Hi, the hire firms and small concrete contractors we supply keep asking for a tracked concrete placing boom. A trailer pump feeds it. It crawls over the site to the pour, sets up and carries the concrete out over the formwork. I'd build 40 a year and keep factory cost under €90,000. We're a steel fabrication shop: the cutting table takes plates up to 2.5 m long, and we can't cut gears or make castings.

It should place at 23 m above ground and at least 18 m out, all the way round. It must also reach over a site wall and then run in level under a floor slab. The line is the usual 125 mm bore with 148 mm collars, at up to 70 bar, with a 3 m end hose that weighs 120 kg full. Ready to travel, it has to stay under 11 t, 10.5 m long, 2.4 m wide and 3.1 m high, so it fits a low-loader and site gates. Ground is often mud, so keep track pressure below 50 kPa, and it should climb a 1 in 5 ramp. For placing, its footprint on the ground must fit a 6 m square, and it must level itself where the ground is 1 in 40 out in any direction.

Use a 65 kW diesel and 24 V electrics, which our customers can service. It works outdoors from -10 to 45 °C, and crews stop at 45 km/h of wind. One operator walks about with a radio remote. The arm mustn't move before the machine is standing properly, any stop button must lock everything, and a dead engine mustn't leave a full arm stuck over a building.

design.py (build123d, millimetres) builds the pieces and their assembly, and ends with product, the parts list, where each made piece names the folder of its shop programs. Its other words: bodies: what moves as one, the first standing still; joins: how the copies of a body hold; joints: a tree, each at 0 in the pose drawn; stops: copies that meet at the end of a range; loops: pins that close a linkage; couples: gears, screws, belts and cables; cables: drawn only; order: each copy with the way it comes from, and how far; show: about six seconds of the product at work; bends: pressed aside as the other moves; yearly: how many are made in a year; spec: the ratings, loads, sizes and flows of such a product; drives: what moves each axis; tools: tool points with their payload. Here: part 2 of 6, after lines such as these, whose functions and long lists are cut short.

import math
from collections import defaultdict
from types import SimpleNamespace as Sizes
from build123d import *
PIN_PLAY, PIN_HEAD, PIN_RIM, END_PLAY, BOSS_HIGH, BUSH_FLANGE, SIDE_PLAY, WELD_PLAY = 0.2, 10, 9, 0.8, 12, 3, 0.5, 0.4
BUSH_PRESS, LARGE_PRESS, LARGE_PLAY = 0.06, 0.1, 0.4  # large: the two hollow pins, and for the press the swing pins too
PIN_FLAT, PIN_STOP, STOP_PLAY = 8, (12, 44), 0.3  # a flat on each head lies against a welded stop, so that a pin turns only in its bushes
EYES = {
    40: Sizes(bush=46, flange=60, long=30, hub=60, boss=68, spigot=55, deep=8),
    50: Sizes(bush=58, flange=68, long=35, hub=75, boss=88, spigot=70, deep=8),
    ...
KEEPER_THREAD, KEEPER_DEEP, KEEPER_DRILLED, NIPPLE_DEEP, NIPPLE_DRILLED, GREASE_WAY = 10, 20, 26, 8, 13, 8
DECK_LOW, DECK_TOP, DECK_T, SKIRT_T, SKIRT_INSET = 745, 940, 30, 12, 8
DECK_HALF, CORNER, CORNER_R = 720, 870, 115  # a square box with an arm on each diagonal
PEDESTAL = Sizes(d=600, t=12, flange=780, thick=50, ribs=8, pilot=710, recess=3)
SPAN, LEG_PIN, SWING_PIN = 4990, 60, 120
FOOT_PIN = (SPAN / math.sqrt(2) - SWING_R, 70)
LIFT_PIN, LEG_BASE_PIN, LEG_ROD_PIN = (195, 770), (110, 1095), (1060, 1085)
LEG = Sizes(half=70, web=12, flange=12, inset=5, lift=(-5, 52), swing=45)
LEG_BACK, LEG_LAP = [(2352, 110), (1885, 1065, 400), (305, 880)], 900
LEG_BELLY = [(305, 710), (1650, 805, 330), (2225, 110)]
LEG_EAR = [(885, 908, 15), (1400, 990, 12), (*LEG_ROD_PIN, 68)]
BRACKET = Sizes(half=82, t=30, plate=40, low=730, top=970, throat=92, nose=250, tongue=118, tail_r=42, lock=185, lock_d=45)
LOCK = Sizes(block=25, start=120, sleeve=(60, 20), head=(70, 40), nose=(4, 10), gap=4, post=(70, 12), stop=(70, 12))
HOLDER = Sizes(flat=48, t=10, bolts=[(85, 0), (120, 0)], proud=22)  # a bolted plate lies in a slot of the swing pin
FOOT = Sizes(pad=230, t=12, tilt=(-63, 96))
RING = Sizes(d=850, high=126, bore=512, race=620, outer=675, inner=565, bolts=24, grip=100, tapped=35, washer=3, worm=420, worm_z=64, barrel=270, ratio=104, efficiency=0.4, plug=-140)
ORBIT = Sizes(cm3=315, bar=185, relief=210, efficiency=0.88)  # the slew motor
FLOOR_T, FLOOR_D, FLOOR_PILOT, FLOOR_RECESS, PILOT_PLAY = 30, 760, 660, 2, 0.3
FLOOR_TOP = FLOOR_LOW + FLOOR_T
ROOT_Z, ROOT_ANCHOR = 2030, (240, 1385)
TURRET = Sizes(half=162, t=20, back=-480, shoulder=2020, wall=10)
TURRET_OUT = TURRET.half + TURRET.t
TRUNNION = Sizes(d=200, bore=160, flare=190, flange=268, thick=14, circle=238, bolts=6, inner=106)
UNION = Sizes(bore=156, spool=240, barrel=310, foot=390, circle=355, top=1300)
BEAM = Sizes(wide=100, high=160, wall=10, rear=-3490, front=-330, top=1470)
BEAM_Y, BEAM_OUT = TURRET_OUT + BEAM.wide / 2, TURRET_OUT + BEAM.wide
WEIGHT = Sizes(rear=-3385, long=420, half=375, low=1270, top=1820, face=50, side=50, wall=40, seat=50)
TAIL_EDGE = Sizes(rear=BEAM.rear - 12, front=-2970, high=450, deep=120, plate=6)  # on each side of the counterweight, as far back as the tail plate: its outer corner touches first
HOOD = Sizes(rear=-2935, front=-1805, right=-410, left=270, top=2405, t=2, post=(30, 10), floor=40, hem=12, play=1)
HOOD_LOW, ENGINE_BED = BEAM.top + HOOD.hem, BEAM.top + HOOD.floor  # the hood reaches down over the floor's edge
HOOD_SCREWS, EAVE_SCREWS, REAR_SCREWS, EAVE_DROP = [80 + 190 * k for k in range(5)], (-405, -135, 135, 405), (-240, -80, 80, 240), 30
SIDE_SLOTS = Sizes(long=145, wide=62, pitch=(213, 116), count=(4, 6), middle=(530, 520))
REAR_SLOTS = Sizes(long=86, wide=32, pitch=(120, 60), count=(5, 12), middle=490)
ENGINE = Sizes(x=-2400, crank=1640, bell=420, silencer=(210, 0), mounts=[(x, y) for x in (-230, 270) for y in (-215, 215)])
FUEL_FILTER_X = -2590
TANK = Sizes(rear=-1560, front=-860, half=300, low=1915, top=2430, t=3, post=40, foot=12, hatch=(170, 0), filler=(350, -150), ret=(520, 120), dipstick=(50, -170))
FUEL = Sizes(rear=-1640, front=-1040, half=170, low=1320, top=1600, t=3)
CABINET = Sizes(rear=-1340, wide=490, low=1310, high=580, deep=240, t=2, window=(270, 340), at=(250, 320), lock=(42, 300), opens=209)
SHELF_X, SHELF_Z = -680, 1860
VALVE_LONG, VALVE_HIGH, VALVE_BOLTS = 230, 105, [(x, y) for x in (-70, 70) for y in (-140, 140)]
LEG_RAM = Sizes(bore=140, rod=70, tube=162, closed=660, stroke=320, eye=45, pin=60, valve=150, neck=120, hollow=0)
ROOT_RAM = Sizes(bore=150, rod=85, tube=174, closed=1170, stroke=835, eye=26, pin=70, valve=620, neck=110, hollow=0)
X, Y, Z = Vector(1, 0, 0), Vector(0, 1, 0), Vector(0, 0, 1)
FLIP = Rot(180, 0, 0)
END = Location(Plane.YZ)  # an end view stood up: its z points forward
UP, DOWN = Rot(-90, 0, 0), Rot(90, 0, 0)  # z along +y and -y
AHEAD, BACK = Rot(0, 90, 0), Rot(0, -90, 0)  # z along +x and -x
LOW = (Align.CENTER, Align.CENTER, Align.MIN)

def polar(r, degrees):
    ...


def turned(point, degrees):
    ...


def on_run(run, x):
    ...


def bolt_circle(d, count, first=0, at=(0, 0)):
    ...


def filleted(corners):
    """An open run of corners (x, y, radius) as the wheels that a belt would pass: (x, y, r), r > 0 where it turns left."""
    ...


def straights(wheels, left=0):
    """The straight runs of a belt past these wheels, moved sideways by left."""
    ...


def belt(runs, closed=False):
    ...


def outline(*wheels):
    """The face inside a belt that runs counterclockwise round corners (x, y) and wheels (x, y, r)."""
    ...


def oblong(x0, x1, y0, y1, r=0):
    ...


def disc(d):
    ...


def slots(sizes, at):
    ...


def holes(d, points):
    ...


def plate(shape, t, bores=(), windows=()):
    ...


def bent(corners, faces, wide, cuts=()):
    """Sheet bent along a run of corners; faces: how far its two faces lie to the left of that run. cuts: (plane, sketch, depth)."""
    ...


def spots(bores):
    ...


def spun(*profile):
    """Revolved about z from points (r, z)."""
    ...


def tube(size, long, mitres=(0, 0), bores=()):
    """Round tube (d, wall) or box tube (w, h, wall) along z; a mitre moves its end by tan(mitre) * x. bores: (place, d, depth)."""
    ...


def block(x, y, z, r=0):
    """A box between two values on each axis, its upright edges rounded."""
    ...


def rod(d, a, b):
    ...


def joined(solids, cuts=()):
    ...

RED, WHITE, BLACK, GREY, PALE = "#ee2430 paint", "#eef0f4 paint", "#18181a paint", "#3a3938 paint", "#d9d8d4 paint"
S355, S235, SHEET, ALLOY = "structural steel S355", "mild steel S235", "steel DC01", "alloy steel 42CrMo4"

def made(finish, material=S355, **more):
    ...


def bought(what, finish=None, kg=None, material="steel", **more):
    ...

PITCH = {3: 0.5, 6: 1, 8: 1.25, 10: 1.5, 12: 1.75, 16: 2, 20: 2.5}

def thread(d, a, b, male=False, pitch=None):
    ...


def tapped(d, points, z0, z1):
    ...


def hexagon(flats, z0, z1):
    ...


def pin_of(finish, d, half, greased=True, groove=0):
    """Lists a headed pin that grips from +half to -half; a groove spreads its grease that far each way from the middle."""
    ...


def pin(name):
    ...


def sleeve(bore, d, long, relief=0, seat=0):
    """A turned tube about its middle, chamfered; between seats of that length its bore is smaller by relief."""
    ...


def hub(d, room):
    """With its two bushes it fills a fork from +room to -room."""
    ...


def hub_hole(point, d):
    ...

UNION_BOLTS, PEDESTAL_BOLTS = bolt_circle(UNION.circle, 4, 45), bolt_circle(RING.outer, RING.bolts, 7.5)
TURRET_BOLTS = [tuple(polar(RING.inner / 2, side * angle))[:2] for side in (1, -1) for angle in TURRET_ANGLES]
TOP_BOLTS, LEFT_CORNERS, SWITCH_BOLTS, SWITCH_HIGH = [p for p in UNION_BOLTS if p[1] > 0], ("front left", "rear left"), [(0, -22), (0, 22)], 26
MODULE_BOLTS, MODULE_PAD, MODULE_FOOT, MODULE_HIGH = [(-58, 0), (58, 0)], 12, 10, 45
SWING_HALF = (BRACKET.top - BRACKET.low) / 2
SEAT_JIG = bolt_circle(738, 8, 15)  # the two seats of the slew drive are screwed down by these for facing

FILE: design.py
def module_foot():
    return plate(oblong(-70, 70, -20, 20, 8), MODULE_FOOT, holes(9, MODULE_BOLTS))


@bought("safety CAN module 24 V 5 W with two-axis tilt sensor, 12 proportional outputs of 2 A, 10 switch inputs, IP69K, keyed M12 plugs", "black plastic", 0.6, "PBT-GF30")
def make_chassis_module():
    return joined([block((-45, 45), (-50, 50), (0, MODULE_HIGH), 8), module_foot()])


@bought("mushroom emergency stop in a sealed box with cable gland, IP67, two opening contacts 24 V 3 A", "red plastic", 0.3, "PA6")
def make_chassis_stop_button():
    return joined([block((-36, 36), (-36, 36), (0, 55), 6), module_foot(), spun((0, 50), (15, 50), (15, 66), (9, 66), (9, 75), (20, 75), (20, 86), (12, 94), (0, 94))])


# ---------------------------------------------------------------- legs

BRACKET_ROOF, TAIL_ANGLE = BRACKET.top + BRACKET.plate, 180 - LEG.swing / 2
HOLDER_TAPS = [tuple(turned(p, TAIL_ANGLE))[:2] for p in HOLDER.bolts]
BRACKET_OUT, LEG_IN = BRACKET.half + BRACKET.t, LEG.half - LEG.web
CHEEK_JIG = [(45, 1020), (175, 925)]  # the cheek is screwed down by these for boring
LEG_SEAM = on_run((LEG_BACK[2], LEG_BACK[1][:2]), LEG_LAP)


JAW = 60  # where the cheek's lower jaw butts on the bottom plate


@made(RED)
def make_bracket_cheek():
    b = BRACKET
    throat = [(b.throat - 20, b.top - 20, -20), (b.throat - 12, b.low + 12, -12)]
    shape = outline((JAW, b.low - b.plate - 5), (*LIFT_PIN, 85), (b.nose, BRACKET_ROOF), (*LEG_BASE_PIN, 65), (0, BRACKET_ROOF + 8), (0, b.top), *throat, (JAW, b.low))
    return plate(shape, b.t, [(*LIFT_PIN, LEG_PIN), (*LEG_BASE_PIN, LEG_RAM.pin), *holes(9, CHEEK_JIG)])


@made(RED, threads=tapped(12, HOLDER_TAPS, BRACKET.plate, 0))
def make_bracket_top():
    """It is turned over for a leg that stows the other way."""
    b = BRACKET
    with BuildSketch() as shape:
        add(outline((0, 0, b.half), (b.tongue, -b.half), (b.tongue, b.half)))
        add(outline((0, 0, b.tail_r), (*tuple(polar(b.lock, TAIL_ANGLE))[:2], b.tail_r)))
    return plate(shape.sketch, b.plate, [(0, 0, SWING_PIN), (*tuple(polar(b.lock, TAIL_ANGLE))[:2], b.lock_d), *holes(12, HOLDER_TAPS)])


@made(RED)
def make_bracket_bottom():
    right = [(JAW, 2 - BRACKET_OUT), (JAW, -BRACKET.half - 12), (JAW + 1, -BRACKET.half - 1, -5), (JAW + 12, -BRACKET.half), (BRACKET.tongue, -BRACKET.half)]  # relieved for the cheek's corner
    return plate(outline((-5, 0, BRACKET_OUT - 2), *right, *[(x, -y, *r) for x, y, *r in reversed(right)]), BRACKET.plate, [(0, 0, SWING_PIN)])


LOCK_TOP, LOCK_AT = BRACKET_ROOF + LOCK.sleeve[1], polar(BRACKET.lock, LEG.swing / 2)  # the holes in the lock block: x from the swing pin toward the slew axis
LOCK_R, LOCK_LONG, CLIP_WIRE, CLIP_Z = (BRACKET.lock_d - 0.5) / 2, LOCK_TOP - DECK_TOP + DECK_T, 4, -LOCK.sleeve[1] / 2
OVERRUN = round(math.degrees(math.asin((CORNER_R - BRACKET.tail_r) / BRACKET.lock)) - LEG.swing / 2, 2)  # past either hole, to its stop
SWITCH_X, SWITCH_Z = LOCK_AT.X + LOCK.head[0] / 2 + LOCK.gap + SWITCH_HIGH, LOCK_TOP + LOCK.head[1] / 2 + 2
CLIP_EYE = (-56, 10)


@made("zinc steel", ALLOY)
def make_swing_lock_pin():
    """Hardened and tempered. Its head comes before the switch only when it is right home, through the tail and the working hole."""
    r, high = LOCK.head[0] / 2, LOCK.head[1]
    with BuildPart() as part:
        add(spun((0, -LOCK_LONG), (LOCK_R - LOCK.nose[0], -LOCK_LONG), (LOCK_R, LOCK.nose[1] - LOCK_LONG), (LOCK_R, 0), (r, 0), (r, high - 2), (r - 2, high), (0, high)))
        with Locations(Pos(0, 0, CLIP_Z) * AHEAD):
            Hole((CLIP_WIRE + 1) / 2)
    return part.part


@made(RED)
def make_lock_pin_sleeve():
    """On the bracket's tail: it keeps the lock pin upright, and takes its clip."""
    with BuildPart() as part:
        add(sleeve(BRACKET.lock_d, *LOCK.sleeve))
        with Locations(AHEAD):
            Hole((CLIP_WIRE + 1) / 2)
    return part.part


@bought("R-clip of 4 mm spring wire for 60 mm, on a lanyard", "zinc steel", 0.026, "spring steel", flexible=True)
def make_lock_pin_clip():
    """Its straight leg passes through the sleeve and the lock pin, where the pin carries no load."""
    with BuildPart() as part:
        with BuildLine():
            add(belt(straights([(42, 0), (*CLIP_EYE, -10), (-37, 15, 7.5), (0, 0, -(LOCK.sleeve[0] + CLIP_WIRE) / 2), (23, 33, 7.5), (42, 34)])))
        with BuildSketch(Plane((42, 0, 0), z_dir=X)):
            Circle(CLIP_WIRE / 2)
        sweep()
    return part.part


@made(RED)
def make_lock_block():
    return plate(oblong(LOCK.start, SWITCH_X + LOCK.post[1] + 12, -CORNER_R, CORNER_R, 8), LOCK.block, [(LOCK_AT.X, y, BRACKET.lock_d) for y in (-LOCK_AT.Y, LOCK_AT.Y)])


@made(RED, threads=tapped(8, SWITCH_BOLTS, LOCK.post[1], 0))
def make_lock_switch_post():
    """x runs down from the switch."""
    return plate(oblong(-20, SWITCH_Z - DECK_TOP - LOCK.block, -LOCK.post[0] / 2, LOCK.post[0] / 2), LOCK.post[1], holes(8, SWITCH_BOLTS))


@made(RED)
def make_swing_stop():
    """On the edges of deck and lock block, where the tail's round end meets it."""
    return plate(oblong(LOCK_AT.X - LOCK.stop[0] / 2, LOCK_AT.X + LOCK.stop[0] / 2, DECK_TOP - DECK_T + 8, BRACKET_ROOF - 8, 6), LOCK.stop[1])


@made(RED)
def make_leg_web():
    shape = outline((*LIFT_PIN, 74), *filleted(LEG_BELLY), (*FOOT_PIN, 45), *filleted(LEG_BACK))
    return plate(shape, LEG.web, [hub_hole(LIFT_PIN, LEG_PIN), hub_hole(FOOT_PIN, 40)])


@made(RED)
def make_leg_ear():
    return plate(outline(*LEG_EAR), BRACKET.half - LEG.half, [hub_hole(LEG_ROD_PIN, LEG_RAM.pin)])


@made(RED)
def make_leg_back():
    return bent([*LEG_BACK[:2], LEG_SEAM], (LEG.inset, LEG.inset + LEG.flange), 2 * LEG_IN)


@made(RED)
def make_leg_top():
    return plate(oblong(0, math.dist(LEG_BACK[2], LEG_SEAM), -LEG_IN, LEG_IN), LEG.flange)


@made(RED)
def make_leg_belly():
    return bent(LEG_BELLY, (LEG.inset, LEG.inset + LEG.flange), 2 * LEG_IN)


@made(RED)
def make_leg_hub():
    return hub(LEG_PIN, BRACKET.half)


@made(RED)
def make_foot_hub():
    return hub(40, BRACKET.half)


EAR_IN = LEG_RAM.eye + SIDE_PLAY


@made(RED)
def make_leg_sleeve():
    return sleeve(LEG_RAM.pin, EYES[LEG_RAM.pin].hub, BRACKET.half - EAR_IN)


@made(RED)
def make_foot_plate():
    return plate(oblong(-FOOT.pad / 2, FOOT.pad / 2, -FOOT.pad / 2 - 20, FOOT.pad / 2 + 20, 12), FOOT.t)


@made(RED)
def make_foot_ear():
    return plate(outline((-105, FOOT.t), (105, FOOT.t), (105, FOOT.t + 10), (0, FOOT_PIN[1], 45), (-105, FOOT.t + 10)), FOOT.t, [(0, FOOT_PIN[1], 40.2)])


@made(RED)
def make_foot_gusset():
    return plate(outline((0, 0), (38, 0), (38, 6), (6, 62), (0, 62)), 8)


SWING_LONG = 2 * (SWING_HALF + BRACKET.plate) + 2


@made("chrome", "hardened shaft steel")
def make_swing_pin():
    with BuildPart() as part:
        with BuildSketch(Plane.XY.offset(-SWING_LONG)):
            Circle((SWING_PIN - PIN_PLAY) / 2)
        extrude(amount=SWING_LONG + HOLDER.proud)
        add(block((HOLDER.flat, SWING_PIN), (-SWING_PIN, SWING_PIN), (-STOP_PLAY, HOLDER.t)), mode=Mode.SUBTRACT)
    return part.part


@made(RED)
def make_axle_holder():
    return plate(oblong(HOLDER.flat + STOP_PLAY, HOLDER.bolts[1][0] + 18, -BRACKET.tail_r, BRACKET.tail_r, 3), HOLDER.t, holes(13.5, HOLDER.bolts))


@pin_of(RED, LEG_PIN, BRACKET_OUT)
def make_lift_pin():
    return pin("Lift pin")


@pin_of(RED, LEG_RAM.pin, BRACKET_OUT)
def make_leg_base_pin():
    return pin("Leg base pin")


@pin_of(RED, LEG_RAM.pin, BRACKET.half)
def make_leg_rod_pin():
    return pin("Leg rod pin")


@pin_of(RED, 40, BRACKET.half + FOOT.t, False)
def make_foot_pin():
    return pin("Foot pin")


# ---------------------------------------------------------------- slew drive and turret

SLEW_DRIVE = "enclosed slew drive 25 inch, heavy series: ball slewing ring, worm gearbox 104:1, lip seals, two circles of 24 recessed M20 threads, 34 kN m output, 310 kN m tilting"
SLEW_MOTOR = f"orbital hydraulic motor {ORBIT.cm3} cm3 with spring-applied brake 1000 N m and double holding valve set to {ORBIT.relief} bar"
ROTARY_UNION = "hollow rotary union, 156 mm bore, 4 oil channels (pressure 320 bar, return, load sensing, case drain), 16-way slip ring"
WHEEL_THREAD = RING.grip - RING.washer - PEDESTAL.thick + PEDESTAL.recess  # where the threads of the two rings begin
HOUSING_THREAD = RING.high - RING.grip + RING.washer + FLOOR_T - FLOOR_RECESS


def ring_holes(points, face, start, way):
    """Clear of the screw from the ring's face to the start of the thread."""
    return [joined([rod(22, (x, y, face), (x, y, start)), rod(20, (x, y, start), (x, y, start + way * RING.tapped))]) for x, y in points]


@bought(SLEW_DRIVE, "steel", 75, threads=tapped(20, PEDESTAL_BOLTS, WHEEL_THREAD, WHEEL_THREAD + RING.tapped))
def make_slew_wheel_ring():
    r, pilot = RING.race / 2, (PEDESTAL.pilot - PILOT_PLAY) / 2
    ring = spun((r + 0.1, 0), (pilot - 1, 0), (pilot, 1), (pilot, PEDESTAL.recess + 2), (372, PEDESTAL.recess + 2), (372, 35), (382, 35), (382, 95), (r + 0.1, 95), (r + 0.1, 72), (r + 10, 62), (r + 0.1, 52))
    return joined([ring], ring_holes(PEDESTAL_BOLTS, 0, WHEEL_THREAD, 1))


MOTOR_BOLTS, MOTOR_PILOT = [(-53.2, 0), (53.2, 0)], 82.55  # SAE A two-bolt flange


@bought(SLEW_DRIVE, WHITE, 118, "ductile iron", threads=[thread(12, (x - RING.worm, RING.barrel, RING.worm_z), (x - RING.worm, RING.barrel - 22, RING.worm_z)) for x, _ in MOTOR_BOLTS]
        + tapped(20, TURRET_BOLTS, HOUSING_THREAD, HOUSING_THREAD - RING.tapped))
def make_slew_housing():
    r, out, pilot, worm = RING.race / 2, RING.d / 2, (FLOOR_PILOT - PILOT_PLAY) / 2, Pos(-RING.worm, 0, RING.worm_z) * UP
    drum = spun((RING.bore / 2, 12), (r, 12), (r, 52.2), (r + 9.8, 62), (r, 71.8), (r, 98), (390, 98), (390, 30), (373, 30), (373, 8), (out, 8), (out, 108), (out - 10, 118),
                (pilot, 118), (pilot, RING.high - 0.5), (pilot - 0.5, RING.high), (RING.bore / 2, RING.high))
    barrel_ = spun((0, -RING.barrel - 14), (42, -RING.barrel - 14), (46, -RING.barrel), (58, -RING.barrel), (58, RING.barrel), (0, RING.barrel))
    bolts = ring_holes(TURRET_BOLTS, RING.high, HOUSING_THREAD, -1)
    wheel_room = spun((340, 0), (373, 0), (373, 30), (390, 30), (390, 98), (340, 98))
    taps = [worm * rod(12, (x, y, RING.barrel - 22), (x, y, RING.barrel)) for x, y in MOTOR_BOLTS]
    pilot_seat = worm * rod(MOTOR_PILOT, (0, 0, RING.barrel - 7), (0, 0, RING.barrel))
    plug = Rot(0, 0, RING.plug) * Pos(out, 0, 45) * AHEAD * joined([rod(56, (0, 0, -5), (0, 0, 5)), hexagon(27, 4, 14)])
    return joined([drum, plug, worm * barrel_, worm * block((-70, 70), (-45, 45), (RING.barrel - 30, RING.barrel), 20)], [worm * rod(76, (0, 0, 20 - RING.barrel), (0, 0, RING.barrel)), wheel_room, pilot_seat, *bolts, *taps])


@bought(SLEW_DRIVE, "steel", 12)
def make_slew_worm():
    shaft = spun((0, 21 - RING.barrel), (37.9, 21 - RING.barrel), (37.9, -190), (25, -190), (25, -80), (37.5, -70), (37.5, 70), (25, 80), (25, 190), (37.9, 190), (37.9, RING.barrel - 10), (0, RING.barrel - 10))
    return joined([shaft], [rod(32, (0, 0, RING.barrel - 60), (0, 0, RING.barrel)), block((0, 19), (-5, 5), (RING.barrel - 60, RING.barrel))])


@bought(SLEW_MOTOR, WHITE, 21)
def make_slew_motor():
    pilot = (MOTOR_PILOT - 0.05) / 2
    body = spun((16.1, -6), (pilot, -6), (pilot, 0), (33, 14), (33, 60), (58, 66), (58, 130), (48, 136), (48, 236), (42, 242), (0, 242), (0, 100), (16.1, 100))
    return joined([body, plate(oblong(-70, 70, -45, 45, 20), 14, [(0, 0, 40), *holes(13.5, MOTOR_BOLTS)]), block((-85, -40), (-35, 35), (150, 225), 4)])


@bought(SLEW_MOTOR, "steel", 1)
def make_slew_motor_shaft():
    return joined([rod(32, (0, 0, -60), (0, 0, 99.8)), block((0, 19), (-5, 5), (-52, -14))])


@bought(ROTARY_UNION, GREY, 48)
def make_union_barrel():
    body = spun((UNION.bore / 2, 0), (UNION.foot / 2, 0), (UNION.foot / 2, 18), (UNION.barrel / 2, 18), (UNION.barrel / 2, 200), (UNION.spool / 2 + 0.1, 200), (UNION.spool / 2 + 0.1, 35.2), (UNION.spool / 2 + 11, 35.2), (UNION.spool / 2 + 11, 20), (UNION.bore / 2, 20))
    return joined([body], [rod(13.5, (x, y, 0), (x, y, 18)) for x, y in UNION_BOLTS])


@bought(ROTARY_UNION, "steel", 45)
def make_union_spool():
    high = UNION.top - DECK_TOP
    grooves = [(UNION.spool / 2 - deep, z) for a in (45, 85, 125, 165) for deep, z in ((0, a), (8, a), (8, a + 20), (0, a + 20))]
    return joined([spun((UNION.bore / 2, 20.2), (UNION.spool / 2 + 10, 20.2), (UNION.spool / 2 + 10, 35), (UNION.spool / 2, 35), *grooves, (UNION.spool / 2, high), (UNION.bore / 2, high)), block((-150, -110), (-19.5, 19.5), (high - 60, high))])


@made(WHITE)
def make_turret_floor():
    """Its notch takes the union's drive lug. The slew drive's seat and pilot are faced after welding, flat to 0.15."""
    with BuildPart() as part:
        add(plate(disc(FLOOR_D), FLOOR_T, [(0, 0, UNION.spool + 10), *holes(22, TURRET_BOLTS), *holes(9, SEAT_JIG)], [oblong(-158, 0, -22, 22)]))
        with Locations(FLIP):
            Hole(FLOOR_PILOT / 2, FLOOR_RECESS)
    return part.part


TRUNNION_BOLTS = bolt_circle(TRUNNION.circle, TRUNNION.bolts)
TURRET_TAPS = [(x, y + ROOT_Z) for x, y in TRUNNION_BOLTS]


@made(WHITE, threads=tapped(12, TURRET_TAPS, TURRET.t, 0))
def make_turret_side():
    shape = outline((-330, FLOOR_TOP), (250, FLOOR_TOP), (*ROOT_ANCHOR, 85), (0, ROOT_Z, 150), (TURRET.back + 40, TURRET.shoulder - 40, 40), (TURRET.back, FLOOR_TOP + 25))
    return plate(shape, TURRET.t, [(0, ROOT_Z, TRUNNION.d), hub_hole(ROOT_ANCHOR, 70), *holes(12, TURRET_TAPS)], [outline((-15, 1540, 80), (-15, 1790, 80))])


@made(WHITE)
def make_turret_wall():
    return plate(oblong(-TURRET.half, TURRET.half, FLOOR_TOP, SHELF_Z), TURRET.wall, windows=[oblong(-90, 90, FLOOR_TOP + 60, FLOOR_TOP + 260, 50)])


@made(WHITE)
def make_turret_pipe_stay():
    """From side to side behind the upright pipe's saddle, so that the pipe turns with the turret."""
    right = [(0, -50), (42, -50), (50, -TURRET.half), (95, -TURRET.half)]
    return plate(outline(*right, *[(x, -y) for x, y in reversed(right)]), TURRET.wall)


SHELF_BOLTS = [(x + SHELF_X, y) for x, y in VALVE_BOLTS]


@made(WHITE, threads=tapped(10, SHELF_BOLTS, 10, 0))
def make_valve_shelf():
    return plate(oblong(-790, -315, -TURRET.half, TURRET.half), 10, holes(10, SHELF_BOLTS), [oblong(SHELF_X - 30, SHELF_X + 30, -115, 115, 20)])


ANCHOR_IN, ANCHOR_OUT, ANCHOR_SLEEVE = ROOT_RAM.eye + SIDE_PLAY, TURRET_OUT + 2, 26


@made(WHITE)
def make_anchor_sleeve():
    return sleeve(ROOT_RAM.pin, EYES[70].hub, ANCHOR_SLEEVE)


@made(WHITE)
def make_anchor_lug():
    return plate(outline((135, FLOOR_TOP), (345, FLOOR_TOP), (*ROOT_ANCHOR, 75)), TURRET.t, [hub_hole(ROOT_ANCHOR, 70)])


ANCHOR_ENDS, ANCHOR_FLAT = (ANCHOR_OUT + END_PLAY / 2, -ANCHOR_OUT - PIN_HEAD - END_PLAY / 2), ROOT_RAM.pin / 2 - PIN_FLAT  # its left end stands out, with a flat for the stop
ANCHOR_PLACES = [Pos(0, 0, ANCHOR_ENDS[0]), Pos(0, 0, ANCHOR_ENDS[1]) * FLIP]


@made("chrome", "hardened shaft steel", threads=[thread(KEEPER_THREAD, place.position, (place * Pos(0, 0, -KEEPER_DEEP)).position) for place in ANCHOR_PLACES])
def make_anchor_pin():
    with BuildPart() as part:
        add(rod(ROOT_RAM.pin - PIN_PLAY, *[(0, 0, z) for z in reversed(ANCHOR_ENDS)]))
        with Locations(*ANCHOR_PLACES):
            Hole(KEEPER_THREAD / 2, KEEPER_DEEP)
            Hole((KEEPER_THREAD - PITCH[KEEPER_THREAD]) / 2, KEEPER_DRILLED)
        add(block((ANCHOR_FLAT, ROOT_RAM.pin), (-ROOT_RAM.pin, ROOT_RAM.pin), (ANCHOR_ENDS[1], END_PLAY - ANCHOR_OUT)), mode=Mode.SUBTRACT)
    return part.part


@made(WHITE, ALLOY)
def make_trunnion():
    """Hollow, and flared inside for the elbow of the concrete line."""
    t, deep = TRUNNION, TURRET_OUT - TRUNNION.inner
    r = (t.d - LARGE_PLAY) / 2
    body = spun((t.flare / 2, -deep), (r - 1, -deep), (r, 2 - deep), (r, 0), (t.flange / 2, 0), (t.flange / 2, t.thick - 1), (t.flange / 2 - 1, t.thick), (t.bore / 2 + 1, t.thick), (t.bore / 2, t.thick - 1), (t.bore / 2, 35 - deep))
    return joined([body], [rod(13.5, (x, y, 0), (x, y, t.thick)) for x, y in TRUNNION_BOLTS])


# ---------------------------------------------------------------- tail deck and counterweight

BEAM_LOW, BEAM_MIDDLE = BEAM.top - BEAM.high, BEAM.top - BEAM.high / 2
WEIGHT_BOLTS, WEIGHT_STOP, OUTRIGGER, OUTRIGGER_X = [(WEIGHT.long / 2, y) for y in (-120, 120)], 40, 60, (-2885, -1870)
RUNG, FUEL_LUGS, FUEL_LUG_T = (80, 80, 8), (-100, 100), 12
RUNG_X, RUNG_LOW = (FUEL.rear - 45, FUEL.front + 45), BEAM_MIDDLE - RUNG[1] / 2
RUNG_TAPS = [Pos(0, -RUNG[1] / 2, TURRET_OUT + y) * DOWN for y in FUEL_LUGS]
CABINET_BOLTS = [(x, y) for x in (60, CABINET.wide - 60) for y in (45, 115)]
BATTERY = Sizes(x=-1150, long=500, wide=190, high=210, y=BEAM_OUT + 125, z=BEAM_LOW + 20)
COOLER = Sizes(x=ENGINE.x - 450, y=(25, 85), hose=34, clamps=(-2330, -1950), rows=(-30, 30), high=30, top=52, tank=(110, 130))  # its two ports, and the way of its hoses along the left beam and the tank
TAIL_TAB_X, TAIL_EYE_X, TAB_T = (-2335, -1980), -1770, 10


def cooler_window():
    return oblong(COOLER.x - 38, COOLER.x + 38, COOLER.y[0] - 30, COOLER.y[1] + 30, 32)


def tail_beam(taps):
    return tube((BEAM.wide, BEAM.high, BEAM.wall), BEAM.front - BEAM.rear, bores=[(place, 8, BEAM.wall) for place in taps])


CABINET_TAPS = [Pos(-BEAM.wide / 2, CABINET.low + z - BEAM_MIDDLE, CABINET.rear + x - BEAM.rear) * BACK for x, z in CABINET_BOLTS]


def wall_threads(d, places, wall):
    return [thread(d, place.position, (place * Pos(0, 0, -wall)).position) for place in places]


@made(WHITE)
def make_left_tail_beam():
    return tail_beam([])


@made(WHITE, threads=wall_threads(8, CABINET_TAPS, BEAM.wall))
def make_right_tail_beam():
    return tail_beam(CABINET_TAPS)


@made(WHITE, threads=wall_threads(8, RUNG_TAPS, RUNG[2]))
def make_tail_rung():
    return tube(RUNG, 2 * TURRET_OUT, bores=[(place, 8, RUNG[2]) for place in RUNG_TAPS])


@made(WHITE)
def make_tail_tie():
    return plate(outline((-1500, BEAM.top), (-1330, BEAM.top), (-400, 1900, 60), (-1455, BEAM.top + 45, 45)), 20)


@made(WHITE)
def make_tail_plate():
    under = BEAM.top - 55
    return plate(outline((-BEAM_OUT, BEAM_LOW), (-TURRET_OUT, BEAM_LOW), (-TURRET_OUT, under), (TURRET_OUT, under), (TURRET_OUT, BEAM_LOW), (BEAM_OUT, BEAM_LOW), (BEAM_OUT, BEAM.top), (-BEAM_OUT, BEAM.top)), 12)


@made(WHITE, S235)
def make_floor_outrigger():
    return tube((OUTRIGGER, OUTRIGGER, 4), -HOOD.right - BEAM_OUT)


@made(WHITE, S235)
def make_weight_stop():
    return tube((WEIGHT_STOP, WEIGHT_STOP, 3), 2 * BEAM_OUT)


@made(WHITE)
def make_weight_seat():
    """It ties the beams from their ends to the engine's sump."""
    return plate(oblong(BEAM.rear, ENGINE.x - 330, -TURRET_OUT, TURRET_OUT), WEIGHT.seat, [(WEIGHT.rear + x, y, 13.5) for x, y in WEIGHT_BOLTS], [cooler_window()])


@made(WHITE)
def make_tail_tab():
    return plate(outline((-45, 0), (-35, -68, 10), (35, -68, 10), (45, 0)), TAB_T, [(0, -55, 14)])


@made(WHITE)
def make_tail_eye():
    """For lashing the tail on a lorry."""
    return plate(outline((-60, 0), (-40, -65, 20), (40, -65, 20), (60, 0)), TAB_T, windows=[oblong(-38, 38, -69, -13, 27)])


@made(BLACK, S235)
def make_weight_face():
    w, gap = WEIGHT, BEAM_OUT + 4
    return plate(outline((-w.half, w.low), (-gap, w.low), (-gap, BEAM.top), (gap, BEAM.top), (gap, w.low), (w.half, w.low), (w.half, w.top), (-w.half, w.top)), w.face)


EDGE_MIDDLE, EDGE_HALF = (WEIGHT.low + WEIGHT.top) / 2, (WEIGHT.top - WEIGHT.low) / 2
EDGE_BOLTS = [(WEIGHT.rear + x, y) for x in (90, 330) for y in (25 - EDGE_HALF, EDGE_HALF - 25)]
WEIGHT_TAPS = [(x - WEIGHT.rear, EDGE_MIDDLE + y) for x, y in EDGE_BOLTS]


@made(BLACK, S235, threads=tapped(12, WEIGHT_TAPS, 0, WEIGHT.side))
def make_weight_side():
    return plate(oblong(WEIGHT.face, WEIGHT.long - WEIGHT.face, WEIGHT.low, WEIGHT.top), WEIGHT.side, holes(12, WEIGHT_TAPS))


@bought("pressure-sensitive safety bumper 532 x 450 x 114 on a 6 mm steel plate, sensitive on face and ends, 70 mm of travel after it switches, two opening contacts and one closing 24 V, IP67", "yellow rubber", 18, "rubber EPDM")
def make_tail_edge():
    e = TAIL_EDGE
    back = plate(oblong(e.rear, e.front, -EDGE_HALF, EDGE_HALF, 5), e.plate, holes(13.5, EDGE_BOLTS))
    return joined([back, block((e.rear, e.front), (-e.high / 2, e.high / 2), (e.plate, e.deep), 20)])


@made(BLACK, S235, threads=tapped(12, WEIGHT_BOLTS, 0, WEIGHT.wall))
def make_weight_slab():
    """The lower one is bolted down; the upper one's holes take lifting eyes."""
    return plate(oblong(WEIGHT.face, WEIGHT.long - WEIGHT.face, WEIGHT.side - WEIGHT.half, WEIGHT.half - WEIGHT.side), WEIGHT.wall, holes(12, WEIGHT_BOLTS))


# ---------------------------------------------------------------- power pack

POWER_UNIT = "diesel power unit 65 kW at 2200 rpm, four cylinders, 24 V, with radiator, oil cooler, fan and belt guard, air filter, silencer, senders and flywheel coupling"
MOUNT_HIGH, FOOT_T = 50, 18
RADIATOR_LOW = ENGINE_BED + 15
GUARD = Sizes(x=(-360, -280), y=(-275, 245), z=(-90, 490), t=2, slot=8, pitch=12)  # ISO 13857: slots of 8 mm, 20 mm and more from the blades
ENGINE_FOOT = ENGINE_BED + MOUNT_HIGH - ENGINE.crank
MOUNT_HOLES = [(ENGINE.x + x, y) for x, y in ENGINE.mounts]
FILTER_BOLTS = [(FUEL_FILTER_X + x, HOOD.right + 35) for x in (-45, 45)]
PUMP_BOLTS, PUMP_THREAD, PUMP_TAPPED, PUMP_HOLE = [(-90.5, 0), (90.5, 0)], 16, 26, 17.5  # SAE C two-bolt flange, 127 mm pilot


@made(WHITE, threads=tapped(12, MOUNT_HOLES, HOOD.floor, 0) + tapped(10, FILTER_BOLTS, HOOD.floor, 0))
def make_engine_floor():
    inset = HOOD.t + HOOD.play
    windows = [oblong(ENGINE.x - 330, ENGINE.x + 450, -165, 165, 30), cooler_window()]
    return plate(oblong(HOOD.rear + inset, HOOD.front, HOOD.right + inset, HOOD.left - inset), HOOD.floor, holes(12, MOUNT_HOLES) + holes(10, FILTER_BOLTS), windows)

@bought("rubber buffer mount 75 x 50 M12, stud cut to 12 mm and tapped hole", "black rubber", 0.46, "rubber", threads=[thread(12, (0, 0, 0), (0, 0, -11.8), True), thread(12, (0, 0, MOUNT_HIGH), (0, 0, MOUNT_HIGH - 14))])
def make_engine_mount():
    return spun((0, -11.8), (6, -11.8), (6, 0), (37.5, 0), (37.5, MOUNT_HIGH), (6, MOUNT_HIGH), (6, MOUNT_HIGH - 14), (0, MOUNT_HIGH - 14))


@bought(POWER_UNIT, GREY, 300, "cast iron", threads=[thread(PUMP_THREAD, (ENGINE.bell, y, 0), (ENGINE.bell - PUMP_TAPPED, y, 0)) for y, _ in PUMP_BOLTS])
def make_diesel_engine():
    """About the crankshaft, flywheel toward +x."""
    castings = [block((-300, 300), (-140, 140), (-130, 270), 25), block((-290, 290), (-110, 110), (270, 380), 20), block((-275, 275), (-80, 80), (380, 450), 45), block((-270, 250), (-120, 120), (-370, -130), 50)]
    bell = AHEAD * spun((0, 290), (200, 290), (200, 360), (115, ENGINE.bell), (63.5, ENGINE.bell), (63.5, 330), (0, 330))
    fittings = [rod(150, (-340, 0, 0), (-290, 0, 0)), rod(110, (-365, 0, 250), (-290, 0, 250)), rod(130, (-310, -195, 170), (-140, -195, 170)), rod(110, (60, -180, 60), (300, -180, 60)),
                rod(70, (-240, 135, 320), (240, 135, 320)), rod(70, (-240, -135, 330), (240, -135, 330)), rod(95, (0, 130, 90), (0, 240, 90))]  # pulleys, alternator, starter, manifolds, oil filter
    feet = [block((x - 35, x + 35), sorted((y * 0.55, y * 1.15)), (ENGINE_FOOT, ENGINE_FOOT + FOOT_T), 8) for x, y in ENGINE.mounts]
    bores = [rod(13.5, (x, y, ENGINE_FOOT), (x, y, ENGINE_FOOT + FOOT_T)) for x, y in ENGINE.mounts] + [rod(PUMP_THREAD, (ENGINE.bell, y, 0), (ENGINE.bell - PUMP_TAPPED, y, 0)) for y, _ in PUMP_BOLTS]
    return joined([*castings, bell, *fittings, *feet], bores)


@bought(POWER_UNIT, "black plastic", 2, "PA6-GF30")
def make_engine_fan():
    with BuildPart() as part:
        Cylinder(70, 30, align=LOW)
        with Locations((0, 0, 15)), PolarLocations(140, 7):
            Box(160, 70, 4, rotation=(20, 0, 0))
    return part.part


@bought(POWER_UNIT, BLACK, 38, "aluminium")
def make_radiator():
    rails = [block((-420, -300), (y - 15, y + 15), (-110, -75)) for y in (-95, 95)] + [block((-420, -300), (-95, 95), (GUARD.z[0] - 3, GUARD.z[0] + 3))]
    core = [block((-490, -410), (-330, GUARD.y[1]), (RADIATOR_LOW - ENGINE.crank, 560), 8), block((-410, GUARD.x[0]), GUARD.y, GUARD.z)]
    hoses = [rod(45, (-420, 0, 530), (-250, 0, 530)), rod(45, (-250, 0, 552), (-250, 0, 450))]
    return joined([joined(core, [rod(460, (-408, 0, 250), (-350, 0, 250))]), *hoses, *rails])


@bought(POWER_UNIT, BLACK)
def make_fan_guard():
    """A slotted basket from the shroud to the engine's block, round the fan and the belt drive."""
    g, (x0, x1), (y0, y1), (z0, z1) = GUARD, GUARD.x, GUARD.y, GUARD.z
    rim, spans = [x0 + 19 + g.pitch * k for k in range(5)], [(z0 + 15, 95), (245, z1 - 15)]
    face = [(y, z) for y in range(-258, -145, g.pitch) for z in spans] + [(y, z) for y in range(150, 235, g.pitch) for z in (*spans, (105, 235))] + [(y, (392, z1 - 15)) for y in range(-138, 139, g.pitch)]
    with BuildPart() as part:
        add(block(g.x, g.y, g.z))
        add(block((x0, x1 - g.t), (y0 + g.t, y1 - g.t), (z0 + g.t, z1 - g.t)), mode=Mode.SUBTRACT)
        with Locations(*[(x, 0, z) for x in rim for z in (20, 200, 380)]):
            Box(g.slot, 2 * (y1 - y0), 170, mode=Mode.SUBTRACT)
        with Locations(*[(x, y, z1) for x in rim for y in (-180, -15, 150)]):
            Box(g.slot, 155, 2 * g.t, mode=Mode.SUBTRACT)
        with BuildSketch(Plane.YZ.offset(x1)):
            for y, z in face:
                add(oblong(y - g.slot / 2, y + g.slot / 2, *z))
            add([oblong(-141, 141, z0, 271), oblong(-111, 111, 270, 381), spots([(-195, 170, 132)])])  # round the block, the head and the alternator
        extrude(amount=-21, mode=Mode.SUBTRACT)
        add(block(g.x, (-110, 110), (z0, z0 + g.t)), mode=Mode.SUBTRACT)  # the radiator's cradle closes it below
    return part.part


@bought(POWER_UNIT, "black plastic", 5, "PP")
def make_air_filter():
    return joined([rod(170, (-190, -240, 520), (170, -240, 520)), block((-40, 40), (-230, -170), (310, 470), 20)])


@bought(POWER_UNIT, "dark grey paint", 11)
def make_silencer():
    return spun((0, 450), (30, 450), (30, 540), (80, 555), (80, 965), (72, 975), (28, 975), (28, 1160), (25, 1160), (25, 960), (0, 960))


@bought(POWER_UNIT, "black plastic", 3, "PA6-GF30")
def make_pump_coupling():
    return tube((127, 47.5), 60)


@bought("load-sensing axial piston pump 71 cm3, 320 bar, with power limiter, SAE C", BLACK, 36, "cast iron")
def make_hydraulic_pump():
    flange = plate(outline((-90.5, 0, 20), (0, 0, 75), (90.5, 0, 20), (0, 0, 75)), 14, holes(PUMP_HOLE, PUMP_BOLTS))
    return joined([spun((0, -80), (16, -80), (16, -12), (63.4, -12), (63.4, 70), (0, 70)), flange, block((-72, 72), (-85, 85), (60, 250), 25), block((-30, 30), (80, 125), (110, 230), 5), block((SUCTION[0] - 45, -60), (-45, 45), (70, 140), 10)])


@bought("fuel filter and water separator on a bracket", "white paint", 1.8, "aluminium")
def make_fuel_filter():
    can = Pos(0, -90, HOOD_LOW - ENGINE_BED) * spun((0, -165), (30, -160), (42, -140), (48, -135), (48, 15), (40, 20), (40, 60), (18, 65), (18, 95), (0, 95))
    return joined([can, plate(oblong(-60, 60, -60, 18, 6), 10, holes(11, [(x - FUEL_FILTER_X, 0) for x, _ in FILTER_BOLTS]))])


# ---------------------------------------------------------------- hood

HOOD_LONG, HOOD_HIGH, HOOD_WIDE = HOOD.front - HOOD.rear, HOOD.top - HOOD_LOW, HOOD.left - HOOD.right - 2 * HOOD.t
HOOD_MIDDLE, POST_X = (HOOD.left + HOOD.right) / 2, (20, HOOD_LONG - 20)
POST_TAPS, EAVE_TAPS, REAR_TAPS, EAVE_Z = [(0, z) for z in HOOD_SCREWS], [(x, 0) for x in EAVE_SCREWS], [(y, 0) for y in REAR_SCREWS], HOOD_HIGH - EAVE_DROP
SIDE_SCREWS = [(x, z) for x in POST_X for z in HOOD_SCREWS] + [(HOOD_LONG / 2 + x, EAVE_Z) for x in EAVE_SCREWS]


def hood_side(*notches):
    return plate(oblong(0, HOOD_LONG, 0, HOOD_HIGH), HOOD.t, holes(7, SIDE_SCREWS), [slots(SIDE_SLOTS, SIDE_SLOTS.middle), *notches])


@made(RED, SHEET)
def make_hood_right():
    x = FUEL_FILTER_X + 30 - HOOD.rear
    return hood_side(outline((x - 115, -10), (x + 125, -10), (x + 125, 115), (x + 65, 115), (x + 65, 165), (x - 115, 165)))


@made(RED, SHEET)
def make_hood_left():
    return hood_side()


@made(RED, SHEET)
def make_hood_roof():
    """The slotted rear wall and the roof, in one bend."""
    rear, roof = Plane((0, 0, 0), x_dir=Z, z_dir=-X), Plane((0, HOOD_HIGH, 0), x_dir=X, z_dir=Y)
    stack = (ENGINE.x + ENGINE.silencer[0] - HOOD.rear, ENGINE.silencer[1] - HOOD_MIDDLE, 190)
    cuts = [(rear, slots(REAR_SLOTS, (0, REAR_SLOTS.middle)), HOOD.t), (rear, spots([(y, EAVE_Z, 7) for y in REAR_SCREWS]), HOOD.t), (roof, spots([stack]), HOOD.t)]
    return bent([(HOOD_LONG, HOOD_HIGH), (0, HOOD_HIGH, 5), (0, 0)], (0, HOOD.t), HOOD_WIDE, cuts)


@made(RED, SHEET)
def make_hood_header():
    """Stiffens the open front, where the cooling air leaves."""
    return plate(oblong(-HOOD_WIDE / 2, HOOD_WIDE / 2, HOOD_HIGH - 70, HOOD_HIGH - HOOD.t), HOOD.t)


@made(WHITE, threads=tapped(6, POST_TAPS, 0, HOOD.post[1]))
def make_hood_post():
    return plate(oblong(-HOOD.post[0] / 2, HOOD.post[0] / 2, ENGINE_BED - HOOD_LOW, HOOD_HIGH - 15), HOOD.post[1], holes(6, POST_TAPS))


def hood_rail(long, taps):
    return plate(oblong(-long / 2, long / 2, -HOOD.post[0] / 2, HOOD.post[0] / 2), HOOD.post[1], holes(6, taps))


@made(WHITE, threads=tapped(6, EAVE_TAPS, 0, HOOD.post[1]))
def make_hood_side_rail():
    return hood_rail(POST_X[1] - POST_X[0] - HOOD.post[0], EAVE_TAPS)


@made(WHITE, threads=tapped(6, REAR_TAPS, 0, HOOD.post[1]))
def make_hood_rear_rail():
    return hood_rail(HOOD_WIDE - 2 * HOOD.post[1], REAR_TAPS)


# ---------------------------------------------------------------- tanks, valves, battery

TANK_LONG, TANK_HIGH = TANK.front - TANK.rear, TANK.top - TANK.low
STAND_X, STAND_TOP = (TANK.rear + 30, TANK.front - 30), TANK.low - TANK.foot
TANK_BOLTS = [(0, y) for y in (-140, 140)]
HATCH_BOLTS = bolt_circle(230, 8, 22.5)
LID_T, NECK_BOLTS = 6, bolt_circle(116, 3)
LID_TAPS = [(x + at[0], y + at[1]) for at, bolts in ((TANK.hatch, HATCH_BOLTS), (TANK.filler, NECK_BOLTS), (TANK.ret, NECK_BOLTS)) for x, y in bolts]
SUCTION, DRAIN_Y, HATCH_GAP = (-200, 70), -60, 1.6  # the hatch squeezes its 2 mm gasket by 20%
STANDBY_SUCTION = (230, 50)  # for the emergency pump
PUMP_DRAIN, UNION_DRAIN, PORT_LONG = (60, 150), (-235, 100), 20  # the case drains enter the tank on their own, past cooler and filter


@made(WHITE, S235)
def make_tank_post():
    return tube((TANK.post, TANK.post, 3), STAND_TOP - 10 - BEAM.top)


@made(WHITE, S235)
def make_tank_rail():
    return plate(oblong(-25, 25, -TANK.half, TANK.half), 10, holes(12, TANK_BOLTS))


@made(WHITE, S235, threads=tapped(10, TANK_BOLTS, 0, TANK.foot))
def make_tank_foot():
    return plate(oblong(-25, 25, 10 - TANK.half, TANK.half - 10), TANK.foot, holes(10, TANK_BOLTS))


def trough(half, high, t, long):
    drain = (Plane((0, 0, 0), x_dir=X, z_dir=-Y), spots([(DRAIN_Y, 0, 30 + WELD_PLAY)]), t)
    return bent([(-half, high), (-half, 0, 2.5 * t), (half, 0, 2.5 * t), (half, high)], (0, t), long, [drain])


@bought("weld-in drain socket G1/2 with magnetic plug and seal", WHITE, 0.15)
def make_drain_plug():
    return joined([spun((0, 3), (0, -12), (19, -12), (19, 0), (15, 0), (15, 3)), hexagon(22, -20, -11)])


@bought("weld-in tank port G1/2 with hose fitting", WHITE, 0.13)
def make_tank_port():
    return spun((7, -TANK.t), (15, -TANK.t), (15, 0), (19, 0), (19, 12), (13, 12), (13, PORT_LONG), (7, PORT_LONG))


def trough_end(half, high, t, bores=()):
    r = 1.5 * t
    return plate(outline((t - half, high), (t + r - half, t + r, r), (half - t - r, t + r, r), (half - t, high)), t, bores)


@made(WHITE, S235)
def make_oil_tank_shell():
    return trough(TANK.half, TANK_HIGH - LID_T, TANK.t, TANK_LONG)


@made(WHITE, S235)
def make_oil_tank_front():
    return trough_end(TANK.half, TANK_HIGH - LID_T, TANK.t, [(*UNION_DRAIN, 30 + WELD_PLAY)])


@made(WHITE, S235)
def make_oil_tank_rear():
    return trough_end(TANK.half, TANK_HIGH - LID_T, TANK.t, [(*SUCTION, 60 + WELD_PLAY), *holes(30 + WELD_PLAY, (PUMP_DRAIN, STANDBY_SUCTION))])


@made(WHITE, S235, threads=tapped(6, LID_TAPS, LID_T, 0))
def make_oil_tank_lid():
    return plate(oblong(0, TANK_LONG, -TANK.half, TANK.half), LID_T, [(*TANK.hatch, 190), (*TANK.filler, 90), (*TANK.ret, 90), (*TANK.dipstick, 30 + WELD_PLAY), *holes(6, LID_TAPS)])


@made("black rubber", "rubber NBR")
def make_hatch_gasket():
    return plate(disc(260), 2, [(0, 0, 190), *holes(7, HATCH_BOLTS)])


@made(WHITE, S235)
def make_tank_hatch():
    return plate(disc(260), 4, holes(7, HATCH_BOLTS))


def tank_insert(*profile):
    return joined([spun(*profile), plate(disc(134), 5, holes(7, NECK_BOLTS))])


FILLER = "filler breather with strainer, bayonet cap and gasket, 10 micron"


@bought(FILLER, "white paint", 0.55)
def make_filler_breather():
    return tank_insert((0, -120), (40, -120), (44, 0), (44, 100), (0, 100))


@bought(FILLER, RED, 0.15)
def make_filler_cap():
    return spun((0, 100), (44, 100), (44, 85), (51, 85), (51, 115), (40, 135), (0, 140))


@bought("weld-in neck with sealed screw cap and dipstick", WHITE, 0.5)
def make_oil_dipstick():
    return spun((0, -180), (3, -180), (3, -LID_T), (15, -LID_T), (15, 0), (24, 0), (24, 48), (38, 48), (38, 64), (32, 70), (0, 70))


HOSE_CLAMP = "steel hose clamp DIN 3015 for 2 hoses of 34 mm, with liners, weld plate and cover"
TANK_CLAMP = Pos(COOLER.tank[0], TANK.half, COOLER.tank[1]) * UP
BEAM_CLAMPS = [Pos(x, BEAM_OUT, BEAM_MIDDLE + 10) * UP for x in COOLER.clamps]


def hose_clamp_half(z, hole):
    seats = [rod(COOLER.hose + 0.4, (-25, y, COOLER.high), (25, y, COOLER.high)) for y in COOLER.rows]
    return joined([block((-20, 20), (-56, 56), z, 3)], [*seats, rod(hole, (0, 0, 4), (0, 0, z[1]))])


@bought(HOSE_CLAMP, WHITE, threads=tapped(12, [(0, 0)], COOLER.high, 4))
def make_hose_clamp_base():
    return hose_clamp_half((0, COOLER.high), 12)


@bought(HOSE_CLAMP, WHITE)
def make_hose_clamp_cap():
    return hose_clamp_half((COOLER.high, COOLER.top), 13.5)


@bought("tank-top return filter with gasket, 160 l/min, 10 micron", "white paint", 3, "aluminium")
def make_return_filter():
    return tank_insert((0, -330), (44, -330), (44, 0), (48, 0), (48, 45), (40, 55), (0, 55))


@bought("weld-in suction elbow DN50 with strainer and shut-off cock", WHITE, 3)
def make_suction_elbow():
    """The pump's 156 l/min pass it at 1.3 m/s."""
    return joined([rod(60, (0, 0, 150), (0, 0, -75)), Pos(0, 0, -75) * Sphere(38), rod(51, (0, 0, -75), (0, -130, -75)), Pos(0, -45, -75) * DOWN * hexagon(75, 0, 50)])


FUEL_LONG, FUEL_HIGH = FUEL.front - FUEL.rear, FUEL.top - FUEL.low


@made(WHITE, S235)
def make_fuel_tank_shell():
    return trough(FUEL.half, FUEL_HIGH, FUEL.t, FUEL_LONG)


@made(WHITE, S235)
def make_fuel_tank_end():
    return trough_end(FUEL.half, FUEL_HIGH, FUEL.t)


@made(WHITE, S235)
def make_fuel_tank_lid():
    return plate(oblong(0, FUEL_LONG, -FUEL.half, FUEL.half), FUEL.t, [(FUEL_LONG / 2, 90, 60.4)])


@made(WHITE, S235)
def make_fuel_tank_lug():
    return plate(oblong(-25, 25, -45, 20), FUEL_LUG_T, [(0, 0, 10)])


@bought("weld-in fuel filler with cap, pick-up and level sender", BLACK, 0.9)
def make_fuel_filler():
    return spun((0, -250), (8, -250), (8, -20), (30, -20), (30, 0), (36, 0), (36, 70), (45, 70), (45, 95), (0, 95))


def valve_rows(slices):
    return [VALVE_LONG * (k - (slices - 1) / 2) / slices for k in range(slices)]


def valve_bank(slices, levers=150):
    foot, pitch = plate(oblong(-85, 85, -155, 155, 8), 10, holes(11, VALVE_BOLTS)), VALVE_LONG / slices
    parts = [block((-55, 55), (-125, 125), (10, 90), 4)]
    for y in valve_rows(slices):
        parts += [block((-62, 62), (y - pitch / 2 + 2, y + pitch / 2 - 2), (20, VALVE_HIGH), 3), rod(30, (-110, y, 55), (-60, y, 55)), rod(20, (60, y, 55), (90, y, 55))]
        parts += [rod(8, (80, y, 55), (80, y, levers)), rod(22, (80, y, levers - 25), (80, y, levers))]
    return joined([foot, *parts])


@bought("load-sensing proportional valve bank, 5 sections, 24 V, with hand levers, pressure filter, relief, and dump and proportional selector valves with hand overrides", WHITE, 28, "cast iron")
def make_arm_valve_bank():
    return valve_bank(5)


@bought("proportional valve bank, 6 sections, 24 V, with hand levers", RED, 28, "cast iron")
def make_chassis_valve_bank():
    return valve_bank(6)


@made(RED, threads=tapped(10, VALVE_BOLTS, 12, 0))
def make_valve_pad():
    return plate(oblong(-90, 90, -160, 160, 8), 12, [(0, 0, 130), *holes(10, VALVE_BOLTS)])


BATTERY_BOLTS = [(x * (BATTERY.long / 2 + 15), 0) for x in (-1, 1)]
ISOLATOR_X, STANDBY_AT = -370, (-720, 35)  # on the tray
STANDBY_BOLTS = [(STANDBY_AT[0] + x, STANDBY_AT[1]) for x in (-165, 165)]
ISOLATOR_BOLTS = [(ISOLATOR_X, y) for y in (-75, 75)]
TRAY_BOLTS = BATTERY_BOLTS + ISOLATOR_BOLTS + STANDBY_BOLTS


@made(WHITE, S235, threads=tapped(8, TRAY_BOLTS, 8, 0))
def make_battery_tray():
    return plate(oblong(STANDBY_BOLTS[0][0] - 30, BATTERY.long / 2 + 40, BEAM_OUT - BATTERY.y, 110), 8, holes(8, TRAY_BOLTS))


@bought("battery isolator 24 V with key, in a sealed box with fuses of 250 A, 150 A and 15 A", "black plastic", 0.9, "PA6")
def make_fused_isolator():
    foot = plate(oblong(-20, 20, -90, 90, 6), 12, [(0, y, 9) for _, y in ISOLATOR_BOLTS])
    return joined([foot, block((-50, 50), (-58, 58), (0, 80), 8), rod(36, (0, 30, 75), (0, 30, 95)), block((-25, 25), (25, 35), (90, 115), 3)])


@bought("emergency power pack 24 V 2 kW, 15 minutes: gear pump 3 l/min at 280 bar, with contactor, suppressor, relief and check valve", BLACK, 12)
def make_emergency_pump():
    foot = plate(oblong(-180, 180, -30, 30, 6), 12, [(x - STANDBY_AT[0], 0, 9) for x, _ in STANDBY_BOLTS])
    return joined([foot, rod(114, (-145, 0, 68), (50, 0, 68)), block((50, 140), (-45, 45), (10, 115), 6), block((-90, -20), (-28, 28), (115, 165), 6)])


@bought("lead-acid starter battery 24 V 60 Ah: two of 12 V, 242 x 175 x 190, in a vented box with hold-down feet", "black plastic", 33, "PP")
def make_battery():
    x, y = BATTERY.long / 2, BATTERY.wide / 2
    posts = [rod(18, (at, -60, BATTERY.high - 5), (at, -60, BATTERY.high + 20)) for at in (-190, -110)]
    return joined([block((-x, x), (-y, y), (0, BATTERY.high), 10), plate(oblong(-x - 30, x + 30, -40, 40, 6), 12, holes(9, BATTERY_BOLTS)), *posts])


# ---------------------------------------------------------------- cabinet: x forward, y up, z out of the door

C = CABINET
BACK_T, SPACER_T, JAMB, DOOR_GAP, SEAL_T = 6, 5, 20, 4, 6
DOOR_Z = C.deep + DOOR_GAP
GLANDS = [(x, 70) for x in (70, 120, 170, 220)]
STOP_AT, RESET_AT, MODE_AT, RECOVERY_AT, TAIL_KEY_AT = [(400 - 80 * k, 140) for k in range(5)]  # on the front wall, an arm's length from the hand levers
AERIAL_AT = (425, 190)  # on the roof
CONTROLLER_AT, RECEIVER_AT, BOARD_AT, MONITOR_AT = (150, 440), (365, 440), (190, 180), (375, 170)
UNIT_BOLTS, MONITOR_BOLTS = [(0, -85), (0, 85)], [(0, -60), (0, 60)]
BOARD, BOARD_T, BOARD_HOLES = (130, 80), 1.6, [(x, y) for x in (5, 125) for y in (5, 75)]
TERMINALS = {"battery": (22, 10, 7.62, 2), "stop": (100, 8, 3.81, 6), "controller": (22, 70, -5.08, 2), "receiver": (108, 71, 3, 2)}  # on the board: x, y, pitch, ways; no plug fits another's socket
PLUG_PEG = (TERMINALS["receiver"][0], TERMINALS["receiver"][1] + 4.32, 3)  # of the Micro-Fit 3.0 socket
UNIT_TAPS = [(at[0] + x, at[1] + y) for at, bolts in ((CONTROLLER_AT, UNIT_BOLTS), (RECEIVER_AT, UNIT_BOLTS), (MONITOR_AT, MONITOR_BOLTS)) for x, y in bolts]
BOARD_TAPS = [(BOARD_AT[0] + x, BOARD_AT[1] + y) for x, y in BOARD_HOLES]
HINGE_X, HINGE_Y, HINGE_Z = C.wide + 6, (100, 480), C.deep + 2


def terminal_pin(name, pin):
    """A pin of a keyed plug, whose mouth faces the nearer long edge."""
    x, y, pitch, ways = TERMINALS[name]
    return (x + pitch * (pin - (ways - 1) / 2), y)


def window(grow):
    (x, y), (w, h) = C.at, C.window
    return oblong(x - w / 2 - grow, x + w / 2 + grow, y - h / 2 - grow, y + h / 2 + grow, 35 + grow)


@made(PALE, S235, threads=tapped(6, UNIT_TAPS, BACK_T, 0) + tapped(3, BOARD_TAPS, BACK_T, 0))
def make_cabinet_back():
    return plate(oblong(0, C.wide, 0, C.high, 5), BACK_T, holes(9, CABINET_BOLTS) + holes(6, UNIT_TAPS) + holes(3, BOARD_TAPS))


WALL_DEEP = C.deep - BACK_T - C.t
WALL_MIDDLE = BACK_T + WALL_DEEP / 2


@made(PALE, SHEET)
def make_cabinet_floor():
    """Floor and rear wall."""
    glands = spots([(x, z - WALL_MIDDLE, 20.4) for x, z in GLANDS])
    return bent([(0, C.high - C.t), (0, 0, 5), (C.wide, 0)], (0, C.t), WALL_DEEP, [(Plane((0, 0, 0), x_dir=X, z_dir=-Y), glands, C.t)])


@made(PALE, SHEET)
def make_cabinet_roof():
    """Roof and front wall."""
    button = spots([(y, z - WALL_MIDDLE, 22.3) for y, z in (STOP_AT, RESET_AT, MODE_AT, RECOVERY_AT, TAIL_KEY_AT)])
    aerial = (Plane((0, C.high, 0), x_dir=X, z_dir=Y), spots([(AERIAL_AT[0], WALL_MIDDLE - AERIAL_AT[1], 16.3)]), C.t)
    return bent([(C.wide, C.t), (C.wide, C.high, 5), (0, C.high)], (0, C.t), WALL_DEEP, [(Plane((C.wide, 0, 0), x_dir=Y, z_dir=X), button, C.t), aerial])


@made(PALE, SHEET)
def make_cabinet_jamb():
    return plate(oblong(0, C.wide, 0, C.high, 5), C.t, windows=[oblong(JAMB, C.wide - JAMB, JAMB, C.high - JAMB, 8)])


@made("black rubber", "foam")
def make_door_seal():
    return plate(oblong(5, C.wide - 5, 5, C.high - 5, 5), SEAL_T, windows=[oblong(JAMB - 2, C.wide - JAMB + 2, JAMB - 2, C.high - JAMB + 2, 8)])


@made(PALE, SHEET)
def make_cabinet_door():
    return plate(oblong(0, C.wide, 0, C.high, 5), C.t, [(*C.lock, 16.2)], [window(-10)])


@made(PALE, SHEET)
def make_lock_plate():
    return plate(oblong(-18, 18, -72, 24, 8), C.t, [(0, 0, 24)], [oblong(-7, 7, -62, -20, 6)])


@bought("EPDM glazing strip, H section, as a closed ring", "black rubber", 0.2, "rubber EPDM")
def make_window_gasket():
    ring = Pos(0, 0, -4) * plate(window(0), C.t + 8, windows=[window(-22)])
    return joined([ring], [plate(window(5), C.t, windows=[window(-10)]), plate(window(-15), C.t)])


@made("clear", "acrylic")
def make_cabinet_window():
    return plate(window(-15), C.t)


@bought("weld-on lift-off hinge 12 x 60 with flat leaves", PALE, 0.032, S235)
def make_hinge_lower_half():
    return joined([spun((0, -30), (3, -29), (6, -25), (6, 0), (3.5, 0), (3.5, 21), (2.5, 22), (0, 22)), block((-6, -3), (1, 24), (-24, -2))])


@bought("weld-on lift-off hinge 12 x 60 with flat leaves", PALE, 0.019, S235)
def make_hinge_upper_half():
    return joined([spun((3.6, 0), (6, 0), (6, 25), (3, 29), (0, 30), (0, 23), (3.6, 23)), block((-24, -1), (-6.5, -4), (2, 24))])


CAM_LOCK = "quarter-turn cabinet lock, 16 mm barrel, with nut and 32 mm ramped cam"


@bought(CAM_LOCK, "chrome", 0.01, "zinc", threads=[thread(16, (0, 0, 0), (0, 0, -7.8), True, 1)])
def make_lock_barrel():
    return spun((5.55, -7.8), (8, -7.8), (8, 0.8), (10, 0.8), (10, 0), (11, 0), (10, 3), (5.55, 3))


@bought(CAM_LOCK, "black rubber", material="rubber EPDM")
def make_lock_seal():
    return plate(disc(20), 1, [(0, 0, 16)])


@bought(CAM_LOCK, "zinc steel", 0.008, "zinc")
def make_lock_plug():
    return joined([spun((0, -8), (5.5, -8), (5.5, 3.1), (7, 3.1), (7, 4), (0, 4)), block((-3.5, 3.5), (-3.5, 3.5), (-10, -8))], [block((-1.1, 1.1), (-3.4, 3.4), (-5, 4))])


@bought(CAM_LOCK, "zinc steel", 0.006)
def make_lock_cam():
    tongue = plate(outline((0, 0, 7), (-23, 0, 7)), 2, windows=[oblong(-3.5, 3.5, -3.5, 3.5)])
    wings = outline((-16, -3), (-7, 0), (7, 0), (16, -3), (16, -1), (7, 2), (-7, 2), (-16, -1))  # their ramps draw the door on to its seal
    return joined([tongue, Pos(-32, 0) * END * plate(wings, 18)])


@bought(CAM_LOCK, "zinc steel", 0.002, threads=[thread(16, (0, 0, -2), (0, 0, -4.5), pitch=1)])
def make_lock_nut():
    return joined([hexagon(19, -4.5, -2)], [rod(16, (0, 0, -5), (0, 0, 0))])


STOP_BUTTON = "mushroom emergency stop for a 22 mm hole, IP67, two opening contacts 24 V 3 A"
RESET_BUTTON = "flush push button for a 22 mm hole, IP67, one closing contact 24 V 3 A"


@bought(STOP_BUTTON, "red plastic", 0.056, "PA6", threads=[thread(22, (0, 0, -13), (0, 0, -0.5), True, 1.5)])
def make_emergency_stop_button():
    return joined([spun((0, -13), (11, -13), (11, 0), (15, 0), (15, 11), (9, 11), (9, 20), (20, 20), (20, 31), (12, 39), (0, 39)), block((-7, 7), (-7, 7), (-47, -12))])


@bought(STOP_BUTTON, "grey plastic", 0.004, "PA6", threads=[thread(22, (0, 0, -8), (0, 0, -2), pitch=1.5)])
def make_stop_button_nut():
    return spun((11, -8), (14.5, -8), (14.5, -2), (11, -2))


@bought(RESET_BUTTON, "blue plastic", 0.03, "PA6", threads=[thread(22, (0, 0, -13), (0, 0, -0.5), True, 1.5)])
def make_reset_button():
    return joined([spun((0, -13), (11, -13), (11, 0), (15, 0), (15, 11), (11, 11), (11, 10), (0, 10)), block((-7, 7), (-7, 7), (-47, -12))])


@bought(RESET_BUTTON, "grey plastic", 0.004, "PA6", threads=[thread(22, (0, 0, -8), (0, 0, -2), pitch=1.5)])
def make_reset_button_nut():
    return make_stop_button_nut()


MODE_SWITCH = "key switch for a 22 mm hole, IP67: radio, local, and start with spring return; four contacts 24 V 3 A"
RECOVERY_SWITCH = "key switch for a 22 mm hole, IP67: arm, off, legs, spring return to off; two closing contacts each way 24 V 3 A"
TAIL_SWITCH = "key switch for a 22 mm hole, IP67: off and tail back, spring return to off; three closing contacts 24 V 3 A"
AERIAL = "433 MHz stub aerial for a 16 mm hole, IP67, with gasket, nut and keyed coaxial plug"


def key_switch():
    return joined([spun((0, -13), (11, -13), (11, 0), (15, 0), (15, 11), (11, 16), (0, 16)), block((-7, 7), (-7, 7), (-47, -12)), block((-1.2, 1.2), (-11, 11), (15, 40))])
